**Background**

Our storage enclosures are too heavy to hang from their front ears in a four-post 19-inch rack. Installers need a pair of support rails, left and right, that fit between the front and rear posts and carry the enclosure from below. Today's rails need screws, cage nuts and a second person.

**Goals**

- One person fits each rail without tools. Releasing an end takes 20 N at most from a finger.
- The pair carries a 45 kg enclosure.
- Loaded, neither enclosure nor rails reach more than 1 mm beyond the rack unit that they occupy (44.45 mm high).
- A 200 N sideways push on a rail leaves no lasting bend and doesn't drop the enclosure.
- Sliding the enclosure in may drag each rail rearward with 90 N. The rail stays in place.
- A rail carried upright keeps its set length.

**Constraints**

- Racks to EIA-310: hole columns 465.1 mm apart, outer holes of a unit 31.75 mm apart, holes 9.5 mm square or 7.1 mm round. The opening between posts is 450 to 452 mm and the flanges are 1.5 to 3 mm thick.
- Front and rear flanges stand 660 to 760 mm apart, between their facing sides.
- The enclosure is 440 mm wide and 500 mm deep. Along each lower side edge a strip 20 mm wide is stepped up by 1.3 mm. Its ears take one M5 screw each, at the unit's middle hole.
- Behind the posts, 25 mm is free on each side of the enclosure.
- The pair weighs 3 kg at most.
- Used indoors, after up to a year in an unheated store.
- 20,000 pairs a year, at a factory cost of €12 a pair or less.

---

**Five millimetres a side**

The posts leave 450 mm and the enclosure takes 440, so I have 5 mm a side for everything that passes between them. Behind the posts there are 25 mm. The carrying face must therefore be thin sheet, with the beam hidden behind the post line.

Half of 45 kg is 221 N a rail. With the enclosure's centre 250 mm behind the front post and the posts 760 mm apart, the rear end takes 221 × 250 / 760 = 73 N and the front 148 N. These are small forces. The sideways push of 200 N is the harder case, because the rail is shallow in that direction.

**A length that changes by hand**

One fixed length can't serve 660 and 760 mm. Slotted halves clamped with screws would, but they need a driver. Ball slides move freely, but they add balls, cages and hard tracks for a motion used once per installation, and €12 doesn't allow that. I choose two plain sliding halves that the rack itself holds at length once both ends are in.

Two flat strips sliding on each other would be cheapest. A strip 37.6 × 1.5 mm has a sideways section modulus of only 14 mm³. A push at the shelf's rear end, up to 591.5 mm behind the front post, puts 156 N on the rear post. The outer half ends 200 mm ahead of that post, so the strip sees 31 N·m, or about 2,200 MPa. A lipped channel of the same height and sheet, 11.6 mm deep, has about 189 mm³ and sees 164 MPa. So the inner member is a lipped channel in S355. Galvanised DX51D, which may yield from about 140 MPa, would leave no margin.

It slides in an outer channel 41 mm high, with 0.2 mm of play a side. Both open away from the enclosure. A channel's shear centre lies on the far side of its web, so here it falls near the ledge's load and the twist stays small. In the vertical direction the inner member sees 73 N × 200 mm = 14.5 N·m on about 935 mm³, or 16 MPa. Sag will come from play and twist, not from bending.

Closed, the rail measures 595 mm over its end walls and 612 over the pins, so it passes between posts 660 apart. It draws out by 260 mm to 855. The channels still overlap by 335 mm at a spacing of 760, and by 240 fully drawn.

**The shelf**

One sheet can't easily form both a ledge toward the enclosure and a flange away from it at the same lower edge. I make the shelf separate and rivet it to the outer channel, which also spares the zinc from welding. Its web is 1.5 mm thick, with a bead raised by 1 mm. That leaves 444.5 mm between the beads, 2.25 mm of play a side. The ledge is 20 mm wide, with 14.5 mm still under an enclosure pushed against the opposite bead.

Left and right would normally need two shelves and two press tools. Instead both rails use the same shelf, and on the right one the channels and brackets lie end for end behind it. Only the outer channel's holes differ. The price is that the left ledge begins 3.5 mm behind its front post and the right one 33 mm.

**Square holes, round holes, one latch**

A hook inside the hole would need one shape for square holes and another for round ones. I let pins carry the load and a latch catch the flange's edge, which is the same on both racks. Each end has two pins with 6.8 mm roots for round holes. Over them screw 9.1 mm caps for square ones, removed by finger. A third pin in the middle hole is tapped M5 for the ear.

The lever is 1.5 mm sheet and lies in the same thin layer as the shelf's web. Two claws drop in front of the flange, on the solid bars between the holes. They overlap its edge by 3.0 mm at an opening of 450 and 2.0 at 452. The catch stands 3.7 mm from the end wall, for flanges up to 3. The pivot lies outboard of the catch, so a pull on the rail turns the lever shut. The claws' ramps meet the flange at 53 degrees. I plan a spring of 23 N on a 4.8 mm arm. A finger 11 mm from the pivot then needs 23 × 4.8 / 11 = 10 N at the start, rising to an estimated 14 N.

The brackets that carry all this are 2.5 mm S420MC. The worst section is the front tongue, 35 mm high, where three 4.2 mm rivet holes leave 23.3 mm³. A push close behind it puts up to 189 N on the front post. The pins bear up to 3.7 mm ahead of the end wall, so the lever to the first rivets is 42 + 3.7 = 45.7 mm. That makes 189 × 45.7 / 23.3 = 371 MPa. S355 would yield, 16 MPa past its limit. S420MC is harder to press, but yields only from 420 MPa. Sheet of 2 mm would yield even so.

**Holding the length**

A stop rivet in the inner member runs in a track in the outer channel's web, and the track's end limits the travel. Under its head lies a stainless leaf of 0.5 mm that presses on the shelf's back. I estimate 14 N of hold against a sliding half of 4.4 N, or a fixed half of 8.5 N if the rail hangs from its sliding end.

**Making 20,000 pairs**

This volume pays for press tools. The shelf is blanked from galvanised coil, formed and coined in one tool, then trimmed and pierced. That asks for one thickness, shallow forms and gentle flanks. The channels come from progressive dies, with bend radii of one sheet thickness. The brackets are pressed, and their wall holes pierced after forming. The small saddle that holds the pivot is stamped and projection welded to the bracket before zinc plating. The levers are stamped, case hardened and plated. Pins, caps and pivots are cold headed. I buy the E-clips (DIN 6799, 2.3) and 26 semi-tubular rivets, 4 mm in diameter.

**Order of assembly**

Each plated bracket gets its staked pins, caps, lever, pivot, clip and spring on the bench. The front bracket is riveted to the outer channel. The inner member slides in from the rear, and the leaf and stop rivet go in through the track. Then the shelf is riveted on. An access hole in the inner member, and drawing it out, free the rivets one after another. The rear bracket comes last, with the rail drawn out.

**Check against the brief**

- Post spacing 660 to 760: met, 595 to 855.
- Holes, openings and flanges: met on nominal sizes. A 3 mm flange leaves 0.7 mm at the catch, and the pivot's play takes about 0.2 of it, so thick paint makes it tight. A 1.5 mm flange leaves over 2 mm of end play.
- No tools: met, as caps, length and latches all work by hand. One person: to be tried on a rack, with 1.3 kg a rail and one end latched after the other. Release at 20 N: to be tested, estimated at 10 to 14 N. Closing takes an estimated 13 N on smooth flanges and far more on rough ones.
- 45 kg: met in the inner member at 16 MPa; the whole rail is to be load tested, at the program's rating of 50 kg.
- Within 1 mm of the unit: to be tested, estimated at 0.6 to 0.8 mm at a spacing of 740. The shelf's middle sits 0.9 mm above the pins'. At 0.5 mm the ledge's rear tip would come 1.0 to 1.2 mm into the unit below, and slightly more at 760. The extra 0.4 turns 1.2 mm into 0.8 and leaves 0.2 for the widest spacing. That rests on my estimate, so the load test must measure the tip at 760. It may still touch a full-height neighbour. At the top the shelf's edge stands 0.7 mm above the unit. The enclosure's underside lies 20.9 mm below the pins' middle, so its height may be 22.2 + 1 + 20.9 = 44.1 mm. A one-unit panel has about 43.7, but the brief gives no height for the enclosure.
- 200 N sideways: to be tested. By the sum the front bracket holds, with 371 MPa of 420 at its rivet holes. The bow, estimated at up to 6.4 mm under 250 N, is to be tested against the 14.5 mm of ledge.
- 90 N drag: not shown yet. The pivot sees at most about 9 MPa of shear with the spring's pull and 42 of bending, and each claw about 32 MPa. The lever is weakest just ahead of its lugs, where slot and notches leave 6.2 mm of sheet, or 2.3 mm³. The pivot lies 4.65 mm from the sheet's middle, so that section sees up to 90 × 4.65 / 2.3 = 182 MPa. Plain DC01 may yield from 140, so the case hardening must be specified to carry this, and proved by a pull on the latch.
- Length kept upright: to be tested.
- Side room of 25 mm: met, 20.3 mm, or 22.5 with the enclosure against the opposite bead.
- Ear screw: met in thread depth, 5.5 mm against a standard M5 nut's 4.7, if the screw reaches no more than 5.5 mm past the ear. Its length and height are to be checked on the enclosure, as the brief doesn't give the screw's length or the ear's hole. The screw stands 20.9 mm above the enclosure's underside. A hole at the middle of a 43.7 mm panel, level with that underside, lies 0.95 mm higher and must be 5 + 2 × 0.95 = 6.9 mm high. The ear seats on the pin, 5.5 to 7 mm in front of the flange when the end wall lies on it.
- Mass: met, 2.64 kg.
- Storage: to be tested. The carbon steel pieces made for the rail are zinc coated or blackened, but the galvanised sheet has bare cut edges.
- €12: not costed; quotes for pieces, tools and assembly are needed before release. The common shelf, brackets and inner member, the plain slide and the coil-fed sheet serve it.

Two limits remain. A flat-bottomed enclosure would sit 1.3 mm higher and foul the unit above. The plated joints are no reliable earth bond.

design.py (build123d, millimetres) builds the pieces and their assembly, and ends with product, the parts list, where each made piece names the folder of its shop programs. Its other words: bodies: what moves as one, the first standing still; joins: how the copies of a body hold; joints: a tree, each at 0 in the pose drawn; holds_by: the pair that keeps a setting, or hand, or load; flexible: thin and springy; stops: copies that meet at the end of a range; springs: their two ends; order: each copy with the way it comes from, and how far; show: about six seconds of the product at work; stands: false if it is held, hung or bolted down; mounted: what a wall, door or bench holds; set: formed after fitting; bends: pressed aside as the other moves; part_of: the larger machine; carries: the load of its use; yearly: how many are made in a year; spec: the ratings, loads, sizes and flows of such a product; tools: tool points with their payload.

FILE: design.py
"""Tool-free telescoping support rails for a rack storage enclosure.

The left rail runs along x from the front post's flange; y goes outward from the shelf's web, z up from the pins' middle.
From the enclosure's side the two rails look alike, but they are a left and a right: behind the right one's shelf the
channel, the inner member and their brackets lie end for end, so that both ledges stay with the front posts.
"""
from math import asin, atan2, degrees, hypot, radians, tan

from build123d import *


# 19-inch rack to EIA-310
PIN_PITCH, RACK_HOLES, OPENING = 31.75, 465.1, 450  # holes within one unit, holes from post to post, room between the posts
ROOM = 444.5  # between the beads, for an enclosure 440 wide whose lower edges are rebated for the ledges
SPAN = 595  # over the brackets' end walls, closed
TRAVEL = 260
RAIL_PITCH = 68
LEFT, RIGHT = 1, -1
T, CORNER = 1.5, 1  # sheet of shelf, channels and levers, and punched corners

# Shelf
SHELF_START, SHELF_END, SHELF_H, SHELF_R = 3.5, 562, 44, 1.2
SHELF_TOP = SHELF_H / 2 + 0.9  # the shelf stands high on the pins, for the play and twist that the load takes up
LEDGE, LEDGE_CORNER, LEDGE_Z = 20, 3, SHELF_TOP - SHELF_H + T
LEAD_L, LEAD_H = 3, 1.1  # a coined lead-in at each end of the ledge
RAISED, SLOPE = 1, 30  # height of bead and pad, and angle of their flanks
BEAD_START, BEAD_END, BEAD_W, BEAD_Z = 47.5, 557.5, 6.5, 13.5
PAD_END, PAD_H = 43, 30
DART_FIRST, DART_PITCH, DARTS, DART_RISE, DART_R = 18, 53, 11, 1.5, 2.5
FRONT_CUT = [(0, -12.5), (5.5, -12.5), (10, -9), (29, -9), (37, -7), (37, 10), (29.5, 10), (29.5, 25), (0, 25)]
REAR_CUT_DEEP, REAR_CUT_H = 3, 15
HOLES = [(63, 5), (162, 4), (282.5, 4), (403, 4), (540.5, 5)]  # place and diameter
RIVETS_X = [51, 174, 294.5, 415, 552.5]

# Semi-tubular rivets, flared flush into countersinks
RIVET_D, RIVET_HOLE, SINK_D, RIVET_BORE = 4, 4.2, 6, 2.8
RIVET_HEAD, RIVET_K, RIVET_DIE = 7, 1.2, 11

# Outer channel, and the inner member that slides in it. Both open outward, so the ledge's load passes near their shear centres
OUTER_H = 41
OUTER_DEEP, LIP, PLAY = 15, 6, 0.2
OUTER_START = 35
OUTER_END = SPAN - OUTER_START
INNER_H, INNER_Y = OUTER_H - 2 * (T + PLAY), 2 * T + PLAY  # its height, and where its web begins
INNER_START, INNER_END = 60, 562.5  # closed, it butts on the front bracket's tongue
ACCESS_X = 370  # the hole in its web through which the shelf's rear rivets are set

# The stop rivet stands in the inner member, and its head runs in a track of the channel's web
STOP_X, STOP_Z, STOP_HEAD, STOP_K, STOP_D, STOP_HOLE, STOP_STAKE = 108, 8.5, 7, 0.9, 3, 3.2, 4.5
TRACK_START, TRACK_END, TRACK_W = 63, STOP_X + TRAVEL + STOP_HEAD / 2, 8
WINDOW_START, WINDOW_PITCH, WINDOW_L, WINDOWS = 72.5, 120, 90, 4  # they lighten the web under the rivets

# Friction spring: under the stop rivet's head, guided by the track, and pressing on the shelf's back
LEAF_T, LEAF_W, LEAF_R, LEAF_SLOPE, LEAF_FOOT, LEAF_CROWN = 0.5, 7, 2.5, 8, 3, 4
LEAF_PRESS = 0.9  # it is drawn free, and the shelf presses it down so far
STOP_GRIP = T + LEAF_T

# End brackets
BRACKET_T, BRACKET_R = 2.5, 2
BRACKET_H, HEAD_END, FRONT_NECK, REAR_NECK = 43, 16.8, 41, 35  # the necks go with the brackets, so the right rail has them swapped
RAMP_X, SEAT_END, STEP = 9, 25.5, 60  # the latch's seat lies between two steps of this angle
HEAD_Y, WALL_END, SEAT_Y = T + PLAY, 17, 10.5
FRONT_TONGUE_Y, REAR_TONGUE_Y = 2 * T, INNER_Y + T
FRONT_TONGUE, REAR_TONGUE = (32, 35), (30.8, 31.6)  # where the neck begins to narrow, and the tongue's height
TONGUE_RIVET_Z = 10
TONGUE_RIVETS = [(x, side * TONGUE_RIVET_Z) for x in (42, 54) for side in (-1, 1)]
FIRST_RIVETS = [(RIVETS_X[0], 0), (SPAN - RIVETS_X[-1], 0)]  # the left or the right shelf's first rivet passes through the tongue too
LIP_NOTCH = 2 * TONGUE_RIVET_Z + RIVET_DIE  # over these rivets the lips are cut back for the riveting tools
GATE_START, GATE_END, GATE_H = 7, 20.5, 6  # the latch spring passes through here

# Pins: the root fits a 7.1 round hole of EIA-310 and the cap a 9.5 square one; for round holes the caps are unscrewed
PIN_Y = (RACK_HOLES - ROOM) / 2 - RAISED
POST_EDGE = PIN_Y - (RACK_HOLES - OPENING) / 2
CAP_D, PIN_L, LEAD_IN = 9.1, 8.5, 35  # their ends stand before the latch and seat the enclosure's ear
ROOT_D, ROOT_L, NECK_D, CAP_BORE, CAP_DEEP = 6.8, 4.1, 4.5, 6.9, 5.3  # the root reaches past the catch
SCREW, SCREW_PITCH, EAR_THREAD = 5, 0.8, 5.5  # M5, on the pins and in the ear pin, which stands in the unit's middle hole
STAKE_D, STAKE_K = 5.8, 0.9

# Latch lever: its face begins at y = 0 and is placed PLAY further out, on the bracket's head
LEVER_R, LEVER_CORNER = 0.75, 0.5
NOSE, LEVER_HEAD_END, LEVER_HEAD_H, LEVER_H = -7.6, 5.5, 20, 15.5
KINK_X, KINK = 3.4, 5  # the head leans toward the enclosure, so the post's edge always meets the ramps
TAIL_X, TAIL_END, TAIL_H, TAIL_END_H, TAIL_RISE = 26, 33, 13.6, 11, 9
SLOT_START, SLOT_END, SLOT_H, BAR_X = 5.5, 21.7, 4.8, 8.5  # the spring hooks on a bar across the slot
CRESCENT, CRESCENT_W = [(-0.6, -4.5), (0.4, 0), (-0.6, 4.5)], 1.6
RELIEF = 1.5  # notches beside the claws and lugs
THROAT, CLAW_H, CLAW_TIP = -3.5, 5.2, 0.8  # one square catch, for a flange of up to 3 and its paint
CLAW = [(NOSE, 0), (THROAT, 0), (THROAT, CLAW_H), (THROAT - CLAW_TIP, CLAW_H), (NOSE, T)]
LUG_START, LUG_R = 15, 3.1
CLAW_ROOT, LUG_ROOT = (h / 2 - T - LEVER_R for h in (LEVER_HEAD_H, LEVER_H))  # where the bends begin

PIVOT_X, PIVOT_Y = 20, 5.6
PIVOT_D, PIVOT_HOLE, PIVOT_HEAD, PIVOT_K = 2.8, 3, 5, 1
CLIP_BORE, CLIP_D, CLIP_GAP, CLIP_T, GROOVE_W, PIVOT_END = 2.3, 6, 1.94, 0.6, 0.65, 1.2  # E-clip to DIN 6799, and the pivot beyond its groove
SADDLE_T, SADDLE_R, SADDLE_W, SADDLE_H = 1.2, 0.6, 7, 18.4
EYE_X, EYE_W, EYE_H = PIVOT_X - SADDLE_W / 2 + T, 2, 3  # for the latch spring
GROOVE_Z = -SADDLE_H / 2 - PLAY

# Latch spring: from the lever's bar to the saddle's eye
SPRING_D, SPRING_WIRE = 4.4, 0.8
SPRING_BAR, SPRING_EYE = Vector(BAR_X, PLAY), Vector(EYE_X, SEAT_Y)
SPRING_WAY = (SPRING_EYE - SPRING_BAR).normalized()
SPRING_START, SPRING_L = SPRING_BAR - SPRING_WAY * SPRING_WIRE / 2, (SPRING_EYE - SPRING_BAR).length + SPRING_WIRE


def strip(middle, thickness, radius):
    """The edge of a bent sheet, from its middle line and inside radius."""
    with BuildSketch() as edge:
        with BuildLine():
            FilletPolyline(*middle, radius=radius + thickness / 2)
        trace(line_width=thickness)
    return edge.sketch


def both_sides(half):
    """An outline from its upper half."""
    return half + [(x, -z) for x, z in reversed(half)]


def face_at(y):
    """A sketch plane in x and z, whose normal points toward the enclosure."""
    return Plane.XZ.offset(-y)


def shelf_form(extra=0):
    """The shelf as it leaves the forming tool; extra is the rim that is trimmed off."""
    corner = Plane((DART_FIRST, 0, LEDGE_Z), x_dir=(1, 0, 0), z_dir=(0, -1, -1))
    darts = [(k * DART_PITCH, 0) for k in range(DARTS)]
    with BuildPart() as dart:  # a rib across the bend, which keeps the ledge square
        with BuildSketch(corner):
            with Locations((0, DART_RISE - DART_R)):
                Circle(DART_R)
        extrude(amount=DART_R, both=True)
        split(bisect_by=face_at(0))
        split(bisect_by=Plane.XY.offset(LEDGE_Z))
    with BuildPart() as form:
        with BuildSketch(Plane.YZ.offset(SHELF_END + extra)):
            add(strip([(T / 2, SHELF_TOP + extra), (T / 2, LEDGE_Z - T / 2), (-LEDGE - extra, LEDGE_Z - T / 2)], T, SHELF_R))
        extrude(amount=-(SHELF_END + extra + 2 * PAD_END))
        for y, mode in (0, Mode.ADD), (T, Mode.SUBTRACT):  # bead and pad, then their hollow backs
            less = 2 * y * tan(radians(SLOPE / 2))
            with BuildSketch(face_at(y)):
                with Locations(((BEAD_START + BEAD_END) / 2, BEAD_Z)):
                    SlotOverall(BEAD_END - BEAD_START - less, BEAD_W - less)
                RectangleRounded(2 * PAD_END - less, PAD_H - less, (BEAD_W - less) / 2)
            extrude(amount=RAISED, taper=90 - SLOPE, mode=mode)
            for level, radius in (y, SHELF_R + y), (y - RAISED, SHELF_R + T - y):
                edges = form.edges().filter_by_position(Axis.Y, level - 0.01, level + 0.01)
                fillet(edges.filter_by_position(Axis.X, -PAD_END - 1, BEAD_END).filter_by_position(Axis.Z, -PAD_H / 2, BEAD_Z + BEAD_W), radius)
        split(bisect_by=Plane.YZ.offset(SHELF_START - extra))
        with Locations(*darts):
            add(dart.part)
        with BuildSketch(corner):  # the darts' hollow backs
            with Locations(*[(x, DART_RISE - DART_R - T) for x, _ in darts]):
                SlotCenterToCenter(2 * T, 2 * (DART_R - T), rotation=90)
        extrude(amount=2 * DART_R, both=True, mode=Mode.SUBTRACT)
    return form.part


def lead_ins():
    """The wedges that are coined into the ends of the ledge."""
    with BuildPart() as wedges:
        with BuildSketch(face_at(-SHELF_R)):
            for end, inward in (SHELF_START, 1), (SHELF_END, -1):
                corners = [(LEAD_L, 0), (-T, 0), (-T, LEAD_H), (0, LEAD_H)]
                Polygon(*[(end + inward * x, LEDGE_Z - z) for x, z in corners[::inward]], align=None)
        extrude(amount=LEDGE)
    return wedges.part


def make_shelf():
    with BuildPart() as shelf:
        add(shelf_form())
        fillet(shelf.edges().filter_by(Axis.Z).group_by(Axis.Y)[0], LEDGE_CORNER)
        fillet(shelf.edges().filter_by(Axis.Y).group_by(Axis.Z)[-1], CORNER)
        add(lead_ins(), mode=Mode.SUBTRACT)
        with BuildSketch(face_at(0)) as cuts:  # room for the two levers
            Polygon(*FRONT_CUT, align=None)
            with Locations((SHELF_END, 0)):
                Rectangle(2 * REAR_CUT_DEEP, REAR_CUT_H)
            fillet(cuts.vertices(), CORNER)
            for x, d in HOLES:
                with Locations((x, 0)):
                    Circle(d / 2)
        extrude(amount=2 * T, both=True, mode=Mode.SUBTRACT)
        with Locations(face_at(0)), Locations(*[(x, 0) for x in RIVETS_X]):
            CounterSinkHole(RIVET_HOLE / 2, SINK_D / 2, counter_sink_angle=90)
    return shelf.part


def channel_line(height, web_y, lip_y):
    """Middle line of a lipped channel, in y and z."""
    z = (height - T) / 2
    return both_sides([(lip_y, height / 2 - LIP), (lip_y, z), (web_y, z)])


OUTER_LINE = channel_line(OUTER_H, 1.5 * T, OUTER_DEEP + T / 2)
INNER_LINE = channel_line(INNER_H, INNER_Y + T / 2, OUTER_DEEP - PLAY - T / 2)


def from_front(x, hand):
    """How far a place on the shelf lies behind the front post."""
    return x if hand == LEFT else SPAN - x


def shelf_rivets(hand):
    """The shelf's rivets, counted from the front post."""
    return sorted(from_front(x, hand) for x in RIVETS_X)


def web_slots(hand):
    """Start, end and height of the stop's track above the rivets, and of the windows below them."""
    windows = [WINDOW_START + k * WINDOW_PITCH for k in range(WINDOWS)]
    return [(TRACK_START, TRACK_END, hand * STOP_Z), *[(x, x + WINDOW_L, -hand * STOP_Z) for x in windows]]


def outer_channel(hand):
    """The right one is turned end for end and top for bottom in its rail."""
    with BuildPart() as channel:
        with BuildSketch(Plane.YZ.offset(OUTER_START)):
            add(strip(OUTER_LINE, T, T))
        extrude(amount=OUTER_END - OUTER_START)
        with BuildSketch(face_at(OUTER_DEEP + T)):
            RectangleRounded(2 * INNER_START, LIP_NOTCH, CORNER)
        with BuildSketch(face_at(2 * T)):
            for x, d in [*[(from_front(x, hand), d) for x, d in HOLES], (shelf_rivets(hand)[0], RIVET_HOLE)]:
                with Locations((x, 0)):
                    Circle(d / 2)
            for start, end, z in web_slots(hand):
                with Locations(((start + end) / 2, z)):
                    SlotOverall(end - start, TRACK_W)
        extrude(amount=T, mode=Mode.SUBTRACT)
        with Locations(face_at(T)), Locations(*TONGUE_RIVETS):
            CounterSinkHole(RIVET_HOLE / 2, SINK_D / 2, T, counter_sink_angle=90)
        with Locations(*[Pos(x, 2 * T, 0) * OUTWARD for x in shelf_rivets(hand)[1:]]):  # the inner member slides over these heads
            CounterSinkHole(RIVET_HOLE / 2, SINK_D / 2, T, counter_sink_angle=90)
    return channel.part


def make_left_outer_channel():
    return outer_channel(LEFT)


def make_right_outer_channel():
    return outer_channel(RIGHT)


INNER_HOLES = [(ACCESS_X, 0, RIVET_DIE + 1), *[(STOP_X, hand * STOP_Z, STOP_HOLE) for hand in (LEFT, RIGHT)]]
INNER_RIVETS = [(SPAN - x, z) for x, z in TONGUE_RIVETS]


def make_inner_member():
    with BuildPart() as member:
        with BuildSketch(Plane.YZ.offset(INNER_START)):
            add(strip(INNER_LINE, T, T))
        extrude(amount=INNER_END - INNER_START)
        with BuildSketch(face_at(OUTER_DEEP - PLAY)), Locations((SPAN, 0)):
            RectangleRounded(2 * INNER_START, LIP_NOTCH, CORNER)
        extrude(amount=T, mode=Mode.SUBTRACT)
        with Locations(face_at(INNER_Y)):
            for x, z, d in INNER_HOLES:
                with Locations((x, z)):
                    Hole(d / 2, T)
            with Locations(*INNER_RIVETS):
                CounterSinkHole(RIVET_HOLE / 2, SINK_D / 2, T, counter_sink_angle=90)
    return member.part


def leaf_line():
    """Middle line of the friction spring: riveted foot, flank, crown, flank and sliding foot."""
    foot, crown, root = LEAF_T / 2, T + PLAY + LEAF_PRESS - LEAF_T / 2, LEAF_FOOT + 1
    flank = (crown - foot) / tan(radians(LEAF_SLOPE))
    end = root + 2 * flank + LEAF_CROWN
    return [(-LEAF_FOOT, foot), (root, foot), (root + flank, crown), (end - flank, crown), (end, foot), (end + LEAF_FOOT, foot)]


def make_friction_spring():
    with BuildPart() as leaf:
        with BuildSketch():
            add(strip(leaf_line(), LEAF_T, LEAF_R))
        extrude(amount=LEAF_W / 2, both=True)
        ends = leaf.edges().filter_by(Axis.Y).group_by(Axis.X)
        fillet(ends[0] + ends[-1], LEAF_R)
        with Locations(face_at(0)):
            Hole(STOP_HOLE / 2, T)
    return leaf.part


def bracket_line(tongue_y):
    """Middle line of a bracket: end wall, head, ramp, seat, step and tongue."""
    run = 1 / tan(radians(STEP))
    wall, head, seat, tongue = (face + BRACKET_T / 2 for face in (0, HEAD_Y, SEAT_Y, tongue_y))
    return [(wall, WALL_END), (wall, head), (RAMP_X, head), (RAMP_X + (seat - head) * run, seat), (SEAT_END, seat),
            (SEAT_END + (seat - tongue) * run, tongue), (INNER_START, tongue)]


def bracket_half(neck, tongue):
    """Upper half of a bracket's outline."""
    start, height = tongue
    return [(-T, BRACKET_H / 2), (HEAD_END, BRACKET_H / 2), (HEAD_END + T, neck / 2), (start, neck / 2),
            (start + (neck - height) / 2, height / 2), (INNER_START, height / 2)]


def bracket(tongue_y, neck, tongue, rivets):
    """What the front and the rear bracket have in common."""
    with BuildSketch() as outline:
        Polygon(*both_sides(bracket_half(neck, tongue))[::-1], align=None)
        with Locations(((GATE_START + GATE_END) / 2, 0)):
            Rectangle(GATE_END - GATE_START, GATE_H, mode=Mode.SUBTRACT)
        fillet(outline.vertices(), CORNER)
        with Locations(*rivets):
            Circle(RIVET_HOLE / 2, mode=Mode.SUBTRACT)
    with BuildPart() as body:
        with BuildSketch():
            add(strip(bracket_line(tongue_y), BRACKET_T, BRACKET_R))
        extrude(amount=BRACKET_H / 2, both=True)
        fillet(body.edges().filter_by(Axis.X).group_by(Axis.Y)[-1], CORNER)
        extrude(face_at(0) * outline.sketch, amount=WALL_END, dir=(0, 1, 0), mode=Mode.INTERSECT)
        with Locations(Plane((0, PIN_Y, 0), x_dir=(0, 1, 0), z_dir=(-1, 0, 0))), GridLocations(0, PIN_PITCH / 2, 1, 3):
            Hole(RIVET_HOLE / 2, BRACKET_T)
    return body.part


def make_front_bracket():
    return bracket(FRONT_TONGUE_Y, FRONT_NECK, FRONT_TONGUE, TONGUE_RIVETS + FIRST_RIVETS)


def make_rear_bracket():
    return bracket(REAR_TONGUE_Y, REAR_NECK, REAR_TONGUE, TONGUE_RIVETS)


def saddle_line():
    """Middle line of the saddle, in y and z."""
    z = (SADDLE_H - SADDLE_T) / 2
    return both_sides([(PIVOT_Y - SADDLE_W / 2, z), (SEAT_Y - SADDLE_T / 2, z)])


def make_saddle():
    with BuildPart() as saddle:
        with BuildSketch(Plane.YZ.offset(PIVOT_X)):
            add(strip(saddle_line(), SADDLE_T, SADDLE_R))
        extrude(amount=SADDLE_W, both=True)
        with BuildSketch():
            with Locations((PIVOT_X, SEAT_Y)):
                SlotCenterToCenter(2 * (SEAT_Y - PIVOT_Y), SADDLE_W, rotation=90)
            with Locations((PIVOT_X, PIVOT_Y)):
                Circle(PIVOT_HOLE / 2, mode=Mode.SUBTRACT)
        extrude(amount=SADDLE_H, both=True, mode=Mode.INTERSECT)
        with BuildSketch(face_at(SEAT_Y)), Locations((EYE_X + EYE_W / 2, 0)):
            RectangleRounded(EYE_W, EYE_H, SADDLE_R)
        extrude(amount=SADDLE_T, mode=Mode.SUBTRACT)
    return saddle.part


def lever_face():
    """Outline of the lever's face, with a relief beside each claw and lug."""
    throat, lug_start, lug_end = THROAT + RELIEF, LUG_START - RELIEF, PIVOT_X + LUG_R + RELIEF
    half = [(NOSE, CLAW_ROOT), (throat, CLAW_ROOT), (throat, LEVER_HEAD_H / 2), (LEVER_HEAD_END, LEVER_HEAD_H / 2), (BAR_X, LEVER_H / 2),
            (lug_start, LEVER_H / 2), (lug_start, LUG_ROOT), (lug_end, LUG_ROOT), (lug_end, TAIL_H / 2), (TAIL_END, TAIL_END_H / 2)]
    with BuildSketch() as face:
        Polygon(*both_sides(half)[::-1], align=None)
        fillet(face.vertices().filter_by_position(Axis.X, NOSE + 1, TAIL_END), LEVER_CORNER)
        for start, end in (SLOT_START, BAR_X), (BAR_X + T, SLOT_END):
            with Locations(((start + end) / 2, 0)):
                RectangleRounded(end - start, SLOT_H, LEVER_CORNER, mode=Mode.SUBTRACT)
        SlotArc(Edge.make_three_point_arc(*CRESCENT), CRESCENT_W, mode=Mode.SUBTRACT)
    return face.sketch


def lug_face():
    """A lug from the side."""
    pivot = PIVOT_X, PIVOT_Y - PLAY
    with BuildSketch() as lug:
        with BuildLine():
            Polyline((LUG_START, 2 * T), (LUG_START, 0), (PIVOT_X + LUG_R, 0), (PIVOT_X + LUG_R, pivot[1]))
            round_end = CenterArc(pivot, LUG_R, 0, 150)
            Line(round_end @ 1, (LUG_START, 2 * T))
        make_face()
        with Locations(pivot):
            Circle(PIVOT_HOLE / 2, mode=Mode.SUBTRACT)
    return lug.sketch


def make_latch_lever():
    middle, kink = T / 2, Axis((KINK_X, -LEVER_R, 0), (0, 0, 1))
    with BuildSketch() as claw:
        Polygon(*CLAW, align=None)
    with BuildPart() as lever:
        with BuildSketch():
            add(strip([(NOSE, middle), (TAIL_X, middle), (TAIL_END, middle - (TAIL_END - TAIL_X) * tan(radians(TAIL_RISE)))], T, LEVER_R))
        extrude(amount=LEVER_HEAD_H / 2, both=True)
        with BuildSketch(face_at(T)):
            add(lever_face())
        extrude(amount=2 * T, mode=Mode.INTERSECT)
        for height, side in (LEVER_HEAD_H, claw.sketch), (LEVER_H, lug_face()):  # two claws, then two lugs
            z = (height - T) / 2
            with BuildPart():
                with BuildSketch(Plane.YZ.offset(NOSE)):
                    add(strip(both_sides([(WALL_END, z), (middle, z)]), T, LEVER_R))
                    Rectangle(2 * WALL_END, height - 2 * (T + LEVER_R), mode=Mode.SUBTRACT)
                extrude(amount=TAIL_END - NOSE)
                extrude(side, amount=height, both=True, mode=Mode.INTERSECT)
        head = split(bisect_by=Plane.YZ.offset(KINK_X), keep=Keep.BOTTOM, mode=Mode.PRIVATE)
        split(bisect_by=Plane.YZ.offset(KINK_X))
        revolve(lever.faces().sort_by(Axis.X)[0], kink, KINK)
        add(head.rotate(kink, KINK))
    return lever.part

def swing(stop_y):
    """How far a lever opens before the end of its tail lands at stop_y."""
    x, y = TAIL_END - PIVOT_X, HEAD_Y - (TAIL_END - TAIL_X) * tan(radians(TAIL_RISE)) - PIVOT_Y
    return round(degrees(asin((stop_y - PIVOT_Y) / hypot(x, y)) - atan2(y, x)), 1)

def make_latch_spring():
    """An extension spring with a hook at each end."""
    r = (SPRING_D - SPRING_WIRE) / 2
    with BuildPart() as hook:
        with BuildLine(Plane.XZ) as wire:
            Line((r, 2 * r), (r, r))
            CenterArc((0, r), r, 0, -180)
        with BuildSketch(Plane.XY.offset(2 * r)), Locations((r, 0)):
            Circle(SPRING_WIRE / 2 - 0.01)
        sweep(path=wire.line)
    with BuildPart() as spring:
        with BuildSketch(Plane.XY.offset(2 * r - SPRING_WIRE / 2)):  # the coils, as a tube
            Circle(SPRING_D / 2)
            Circle(SPRING_D / 2 - SPRING_WIRE, mode=Mode.SUBTRACT)
        extrude(amount=SPRING_L - 4 * r + SPRING_WIRE)
        with Locations((0, 0, 0), Pos(0, 0, SPRING_L) * Rot(0, 180, 0)):
            add(hook.part)
        Cylinder(SPRING_D, SPRING_L, align=(Align.CENTER, Align.CENTER, Align.MIN), mode=Mode.INTERSECT)  # the fitted length
    return spring.part


def turned(points):
    """A round piece from its half section, in r and z."""
    with BuildPart() as piece:
        with BuildSketch(Plane.XZ):
            Polygon(*points, align=None)
        revolve(axis=Axis.Z)
    return piece.part


PIVOT_TIP = GROOVE_Z - GROOVE_W - PIVOT_END
PIVOT_TOP = [(PIVOT_D / 2, SADDLE_H / 2), (PIVOT_HEAD / 2, SADDLE_H / 2), (PIVOT_HEAD / 2, SADDLE_H / 2 + PIVOT_K), (0, SADDLE_H / 2 + PIVOT_K)]
PIVOT_FOOT = [(0, PIVOT_TIP), (PIVOT_D / 2 - 0.3, PIVOT_TIP), (PIVOT_D / 2, PIVOT_TIP + 0.3)]


def make_pivot():
    low, high = GROOVE_Z - GROOVE_W, GROOVE_Z
    return turned([*PIVOT_FOOT, (PIVOT_D / 2, low), (CLIP_BORE / 2, low), (CLIP_BORE / 2, high), (PIVOT_D / 2, high), *PIVOT_TOP])


def make_clip():
    with BuildPart() as clip:
        with BuildSketch():
            Circle(CLIP_D / 2)
            Circle(CLIP_BORE / 2, mode=Mode.SUBTRACT)
            Rectangle(CLIP_D, CLIP_GAP, align=(Align.MIN, Align.CENTER), mode=Mode.SUBTRACT)
        extrude(amount=CLIP_T)
    return clip.part


def staked_tail(d, head, grip):
    """Half section of a solid tail below its shoulder, as set."""
    return [(0, -grip - STAKE_K), (head / 2, -grip - STAKE_K), (head / 2, -grip), (d / 2, -grip), (d / 2, 0)]


def pin_nose(tip_d):
    """Half section of a pin: the root with its lead-in, the thread's run-out, and the threaded tip."""
    return [(ROOT_D / 2, 0), (ROOT_D / 2, ROOT_L - 0.5), (ROOT_D / 2 - 0.5, ROOT_L), (NECK_D / 2, ROOT_L), (NECK_D / 2, ROOT_L + SCREW_PITCH / 2),
            (tip_d / 2, ROOT_L + SCREW_PITCH), (tip_d / 2, PIN_L), (0, PIN_L)]


PIN_TAIL = staked_tail(RIVET_D, STAKE_D, BRACKET_T)
EAR_NOSE = [(ROOT_D / 2, 0), (ROOT_D / 2, PIN_L - 0.5), (ROOT_D / 2 - 0.2, PIN_L)]
TAP_DRILL, EAR_FLOOR = SCREW - SCREW_PITCH, PIN_L - EAR_THREAD - 1.5 * SCREW_PITCH
EAR_HOLE = [(SCREW / 2, PIN_L), (SCREW / 2, PIN_L - EAR_THREAD), (TAP_DRILL / 2, PIN_L - EAR_THREAD), (TAP_DRILL / 2, EAR_FLOOR),
            (0, EAR_FLOOR - TAP_DRILL / 2 * tan(radians(31)))]
CAP_SHELL = [(CAP_BORE / 2, CAP_DEEP), (CAP_BORE / 2, 0), (CAP_D / 2, 0),
             (CAP_D / 2, PIN_L - (CAP_D - ROOT_D) / 2 / tan(radians(LEAD_IN))), (ROOT_D / 2, PIN_L)]


def make_pin():
    return turned(PIN_TAIL + pin_nose(SCREW))


def make_pin_cap():
    return turned([(SCREW / 2, CAP_DEEP), *CAP_SHELL, (SCREW / 2, PIN_L)])


def make_ear_pin():
    return turned(PIN_TAIL + EAR_NOSE + EAR_HOLE)  # without the knurl on its tail, which keeps it from turning


def flared_shank(grip):
    """Half section of a rivet's shank, as set; it is solid where the last sheet begins."""
    flare, wall, floor = (SINK_D - RIVET_D) / 2, (RIVET_D - RIVET_BORE) / 2, T - grip - 0.2
    return [(0, floor), (RIVET_BORE / 2, floor - 0.5), (RIVET_BORE / 2, wall - grip), (RIVET_D / 2, -grip), (SINK_D / 2, -grip), (RIVET_D / 2, flare - grip)]


OVAL_HEAD = [(RIVET_D / 2, 0), (RIVET_HEAD / 2, 0), (RIVET_HEAD / 2, RIVET_K / 2), (RIVET_D / 2, RIVET_K), (0, RIVET_K)]
SUNK_HEAD = [(RIVET_D / 2, (RIVET_D - SINK_D) / 2), (SINK_D / 2, 0), (0, 0)]
STOP_TOP = [(STOP_HEAD / 2, 0), (STOP_HEAD / 2, STOP_K), (0, STOP_K)]


def make_shelf_rivet():
    return turned(flared_shank(2 * T) + SUNK_HEAD)


def make_first_rivet():
    return turned(flared_shank(2 * T + BRACKET_T) + OVAL_HEAD)


def make_bracket_rivet():
    return turned(flared_shank(T + BRACKET_T) + OVAL_HEAD)


def make_stop_rivet():
    return turned(staked_tail(STOP_D, STOP_STAKE, STOP_GRIP) + STOP_TOP)


OUTWARD, FORWARD, END_FOR_END = Rot(-90, 0, 0), Rot(0, -90, 0), Pos(SPAN, 0, 0) * Rot(0, 180, 0)
RAILS = [Pos(0, 0, BRACKET_H / 2 + k * RAIL_PITCH) for k in range(2)]  # the left one, and the right one above it
HANDS = [LEFT, RIGHT]
FRONTS = [RAILS[0], RAILS[1] * END_FOR_END]
REARS = [front * END_FOR_END for front in FRONTS]
ENDS = FRONTS + REARS  # latches 1 and 2 are at the front, 3 and 4 at the rear
PIN_PLACES = [end * Pos(0, PIN_Y, side * PIN_PITCH / 2) * FORWARD for end in ENDS for side in (-1, 1)]
STOPS = [front * Pos(STOP_X, INNER_Y, hand * STOP_Z) * Rot(0, 0, 180) for front, hand in zip(FRONTS, HANDS)]
FIRST_PLACES = [front * Pos(shelf_rivets(hand)[0], FRONT_TONGUE_Y + BRACKET_T, 0) for front, hand in zip(FRONTS, HANDS)]
SHELF_PLACES = [front * Pos(x, 2 * T, 0) for front, hand in zip(FRONTS, HANDS) for x in shelf_rivets(hand)[1:]]
BRACKET_PLACES = [end * Pos(x, y + BRACKET_T, z) for end, y in zip(ENDS, 2 * [FRONT_TONGUE_Y] + 2 * [REAR_TONGUE_Y]) for x, z in TONGUE_RIVETS]
SPRING_PLACE = Location(Plane(SPRING_START, x_dir=SPRING_WAY.cross(Vector(0, 0, 1)), z_dir=SPRING_WAY))

if __name__ == "__main__":
    shelf, inner, leaf = make_shelf(), make_inner_member(), make_friction_spring()
    left_channel, right_channel = make_left_outer_channel(), make_right_outer_channel()
    front, rear, saddle = make_front_bracket(), make_rear_bracket(), make_saddle()
    pin, cap, ear_pin = make_pin(), make_pin_cap(), make_ear_pin()
    lever, pivot, clip, spring = make_latch_lever(), make_pivot(), make_clip(), make_latch_spring()
    shelf_rivet, first_rivet, bracket_rivet, stop_rivet = make_shelf_rivet(), make_first_rivet(), make_bracket_rivet(), make_stop_rivet()
    assembly = Compound(children=[
        *[rail * shelf for rail in RAILS],  # Shelf
        FRONTS[0] * left_channel,  # Left outer channel-1
        FRONTS[1] * right_channel,  # Right outer channel-1
        *[end * inner for end in FRONTS],  # Inner member
        *[place * leaf for place in STOPS],  # Friction spring
        *[end * front for end in FRONTS],  # Front bracket
        *[end * rear for end in REARS],  # Rear bracket
        *[end * saddle for end in ENDS],  # Saddle
        *[place * pin for place in PIN_PLACES],  # Pin
        *[place * cap for place in PIN_PLACES],  # Pin cap
        *[end * Pos(0, PIN_Y, 0) * FORWARD * ear_pin for end in ENDS],  # Ear pin
        *[end * Pos(0, PLAY, 0) * lever for end in ENDS],  # Latch lever
        *[end * Pos(PIVOT_X, PIVOT_Y, 0) * pivot for end in ENDS],  # Pivot
        *[end * Pos(PIVOT_X, PIVOT_Y, GROOVE_Z - GROOVE_W) * Rot(0, 0, 90) * clip for end in ENDS],  # Clip
        *[end * SPRING_PLACE * spring for end in ENDS],  # Latch spring
        *[place * OUTWARD * shelf_rivet for place in SHELF_PLACES],  # Shelf rivet
        *[place * OUTWARD * first_rivet for place in FIRST_PLACES],  # First rivet
        *[place * OUTWARD * bracket_rivet for place in BRACKET_PLACES],  # Bracket rivet
        *[place * Pos(0, LEAF_T, 0) * OUTWARD * stop_rivet for place in STOPS],  # Stop rivet
    ])


def at(place, *point):
    return list((place * Pos(*point)).position)


def way(place, *vector):
    return [round(b - a) for a, b in zip(at(place, 0, 0, 0), at(place, *vector))]


def copies(name, n, count):
    """The n-th set of so many copies."""
    return [f"{name}-{count * (n - 1) + k + 1}" for k in range(count)]


BRACKETS = ["Front bracket-1", "Front bracket-2", "Rear bracket-1", "Rear bracket-2"]
CHANNELS = ["Left outer channel-1", "Right outer channel-1"]
MEMBERS = ["Inner member-1", "Inner member-2"]
CARRIERS = ["frame", "frame", "slider 1", "slider 2"]
SWINGS = 2 * [swing(FRONT_TONGUE_Y)] + 2 * [swing(INNER_Y)]  # the tails land on the front tongues and on the inner members
INSIDE, OUTSIDE = {"from": [0, -1, 0], "travel": 30}, {"from": [0, 1, 0], "travel": 20}


def latch_steps(n):
    """Saddle, pins, lever and spring go onto a bracket on the bench."""
    end = ENDS[n - 1]
    ahead = {"from": way(end, -1, 0, 0), "travel": 15}
    return [
        {"put": [BRACKETS[n - 1]]},
        {"put": [f"Saddle-{n}"], **INSIDE},
        {"put": [*copies("Pin", n, 2), f"Ear pin-{n}"], **ahead},
        {"put": copies("Pin cap", n, 2), **ahead},
        {"put": [f"Latch lever-{n}"], **INSIDE},
        {"put": [f"Pivot-{n}"], "from": way(end, 0, 0, 1), "travel": 35},
        {"put": [f"Clip-{n}"], **INSIDE},
        {"put": [f"Latch spring-{n}"], **OUTSIDE},
    ]


def slider(n):
    return [MEMBERS[n - 1], f"Friction spring-{n}", f"Stop rivet-{n}"]


def rail_steps(n):
    rear = way(FRONTS[n - 1], 1, 0, 0)

    def drawn_out(x):
        """The inner member is drawn out until its end or its access hole frees the rivet at x."""
        shift = TRAVEL if x < ACCESS_X else x - ACCESS_X
        return {name: [rear[0] * shift, 0, 0] for name in slider(n)}

    return [
        {"group": f"front end {n}", "steps": latch_steps(n)},
        {"put": [f"@front end {n}"], **OUTSIDE},
        {"put": [CHANNELS[n - 1]], "from": rear, "travel": 40},
        {"put": copies("Bracket rivet", n, 4), **OUTSIDE},
        {"put": [MEMBERS[n - 1]], "from": rear, "travel": SPAN},
        {"put": [f"Friction spring-{n}"], **INSIDE},
        {"put": [f"Stop rivet-{n}"], **INSIDE},
        {"put": [f"Shelf-{n}"], **INSIDE},
        {"put": [f"First rivet-{n}"], **OUTSIDE},
        *[{"put": [name], **OUTSIDE, "aside": drawn_out(x)} for name, x in zip(copies("Shelf rivet", n, 4), shelf_rivets(HANDS[n - 1])[1:])],
        {"group": f"rear end {n}", "steps": latch_steps(n + 2)},
        {"put": [f"@rear end {n}"], "from": rear, "travel": 40},  # riveted with the rail drawn out, to reach both sides
        {"put": copies("Bracket rivet", n + 2, 4), **OUTSIDE},
    ]


GALVANISED = {"material": "galvanised steel DX51D", "finish": "zinc steel"}
PLATED = {"material": "structural steel S355", "finish": "#858987 zinc steel"}  # the cold-forming grade S355MC
STRONG = {**PLATED, "material": "structural steel S420MC"}  # S355 would yield at the front bracket's rivet holes
DARK = {"material": "steel DC01", "finish": "#747876 zinc steel"}
HEADED = {"material": "cold-heading steel C10C", "finish": "#a0a4a2 zinc steel"}
RIVETED = {"material": "steel", "finish": "zinc steel", "set": True}  # bought, and drawn as set


def thread(male, start):
    return [{"male": male, "d": SCREW, "pitch": SCREW_PITCH, "from": [0, 0, start], "to": [0, 0, PIN_L]}]


product = {
    "name": "Tool-free rack support rails, left and right",
    "yearly": 20000,
    "pieces": {
        "Shelf": {"folder": "shelf", **GALVANISED},
        "Left outer channel": {"folder": "left_outer_channel", **GALVANISED},
        "Right outer channel": {"folder": "right_outer_channel", **GALVANISED},
        "Inner member": {"folder": "inner_member", **PLATED, "finish": "#3c3f40 zinc steel"},  # black passivated, dark behind the shelf's holes
        "Friction spring": {"folder": "friction_spring", "material": "stainless spring steel 301", "finish": "stainless steel", "flexible": True},
        "Front bracket": {"folder": "front_bracket", **STRONG},
        "Rear bracket": {"folder": "rear_bracket", **STRONG},
        "Saddle": {"folder": "saddle", **DARK},
        "Pin": {"folder": "pin", **HEADED, "set": True, "threads": thread(True, CAP_DEEP)},
        "Pin cap": {"folder": "pin_cap", **HEADED, "threads": thread(False, CAP_DEEP)},
        "Ear pin": {"folder": "ear_pin", **HEADED, "set": True, "threads": thread(False, PIN_L - EAR_THREAD)},
        "Latch lever": {"folder": "latch_lever", **DARK},  # case hardened
        "Pivot": {"folder": "pivot", **HEADED},
        "Clip": {"bought": "DIN6799 2.3"},
        "Latch spring": {"folder": "latch_spring", "material": "spring steel", "finish": "blackened steel"},
        "Shelf rivet": {"bought": "semi-tubular rivet 4 x 4, countersunk head 6, steel", **RIVETED},
        "First rivet": {"bought": "semi-tubular rivet 4 x 6.5, oval head, steel", **RIVETED},
        "Bracket rivet": {"bought": "semi-tubular rivet 4 x 5, oval head, steel", **RIVETED},
        "Stop rivet": {"folder": "stop_rivet", **HEADED, "finish": "zinc steel", "set": True},
    },
    "bodies": {
        "frame": ["Shelf-1", "Shelf-2"],  # two separate rails, which only the rack holds together
        **{f"slider {n}": [*slider(n), f"Rear bracket-{n}", *copies("Pin", n + 2, 2), *copies("Pin cap", n + 2, 2), *copies("Bracket rivet", n + 2, 4),
                           *[f"{name}-{n + 2}" for name in ("Saddle", "Ear pin", "Pivot", "Clip", "Latch spring")]] for n in (1, 2)},
        **{f"lever {n}": [f"Latch lever-{n}"] for n in range(1, 5)},
    },
    "joins": [
        *[[name, BRACKETS[n - 1], "stake"] for n in range(1, 5) for name in (*copies("Pin", n, 2), f"Ear pin-{n}")],
        *[[f"Saddle-{n}", BRACKETS[n - 1], "weld"] for n in range(1, 5)],  # projection welded, before plating
        *[[f"Stop rivet-{n}", MEMBERS[n - 1], "stake"] for n in (1, 2)],
        *[[name, f"Shelf-{n}", "stake"] for n in (1, 2) for name in (f"First rivet-{n}", *copies("Shelf rivet", n, 4))],
        *[[name, sunk, "stake"] for n, sunk in enumerate(CHANNELS + MEMBERS, 1) for name in copies("Bracket rivet", n, 4)],
    ],
    "joints": [
        *[{"name": f"length {n}", "type": "slide", "on": "frame", "moves": f"slider {n}", "at": at(end, SPAN / 2, PIN_Y, 0), "axis": way(end, 1, 0, 0),
           "range": [0, TRAVEL], "holds_by": [f"Friction spring-{n}", f"Shelf-{n}"]} for n, end in enumerate(FRONTS, 1)],
        *[{"name": f"latch {n}", "type": "hinge", "on": CARRIERS[n - 1], "moves": f"lever {n}", "at": at(end, PIVOT_X, PIVOT_Y, 0),
           "axis": way(end, 0, 0, 1), "range": [0, SWINGS[n - 1]]} for n, end in enumerate(ENDS, 1)],
    ],
    "stops": [
        *[{"joint": f"length {n}", "at": 0, "between": [MEMBERS[n - 1], BRACKETS[n - 1]]} for n in (1, 2)],
        *[{"joint": f"length {n}", "at": TRAVEL, "between": [f"Stop rivet-{n}", CHANNELS[n - 1]]} for n in (1, 2)],
        *[{"joint": f"latch {n}", "at": 0, "between": [f"Latch lever-{n}", name]} for n, name in enumerate(BRACKETS, 1)],
        *[{"joint": f"latch {n}", "at": SWINGS[n - 1], "between": [f"Latch lever-{n}", name]} for n, name in enumerate(BRACKETS[:2] + MEMBERS, 1)],
    ],
    "bends": [[f"Friction spring-{n}", f"Shelf-{n}"] for n in (1, 2)],
    "springs": [{"copy": f"Latch spring-{n}", "from": [f"lever {n}", at(end * SPRING_PLACE, 0, 0, 0)],
                 "to": [CARRIERS[n - 1], at(end * SPRING_PLACE, 0, 0, SPRING_L)]} for n, end in enumerate(ENDS, 1)],
    "order": rail_steps(1) + rail_steps(2),
    "show": [
        {"move": {"latch 1": SWINGS[0], "latch 2": SWINGS[1]}, "seconds": 0.5},
        {"move": {"latch 1": 0, "latch 2": 0}, "seconds": 0.3},
        {"move": {"length 1": TRAVEL, "length 2": TRAVEL}, "seconds": 2},
        {"move": {"latch 3": SWINGS[2], "latch 4": SWINGS[3]}, "seconds": 0.6},
        {"move": {"latch 3": 0, "latch 4": 0}, "seconds": 0.4},
        {"move": {"length 1": 0, "length 2": 0}, "seconds": 2},
    ],
    "carries": [{"on": [f"Shelf-{n}"], "newtons": 250} for n in (1, 2)],  # each rail's half of the rated 50 kg
    "stands": False,
    "mounted": [f"Pin-{k}" for k in range(1, 9)],  # they lie loose in the posts' holes, and the latches keep them there
    "part_of": "19-inch four-post rack",
    "spec": {
        "size": [SPAN + 2 * PIN_L, None, None],
        "grams": 2640,
        "rated_kg": 50,
        "mates": [["Front bracket-1", "rack 19 rail"], ["Rear bracket-1", "rack 19 rail"]],
        "loads": [  # a finger on the tail, the enclosure's drag on the front claws, a hand's pull on the stop, and a shove from the side
            {"on": "Latch lever-1", "newtons": 30, "way": [0, 1, 0], "at": at(FRONTS[0], TAIL_END - 2, 0, 0)},
            {"on": "Latch lever-2", "newtons": 100, "way": way(FRONTS[1], -1, 0, 0), "at": at(FRONTS[1], THROAT, POST_EDGE, 0)},
            {"joint": "length 1", "newtons": 150},
            {"on": "Shelf-1", "newtons": 250, "way": [0, 1, 0], "at": at(RAILS[0], SPAN / 2, -RAISED, BEAD_Z)},
        ],
        # The rear end is freed first, by latch 3, and pushed in; then the front end, as stated here
        "swap": {"pull": [1, 0, 0], "grip": "Front bracket-1", "release": "latch 1", "tools": False},
    },
}
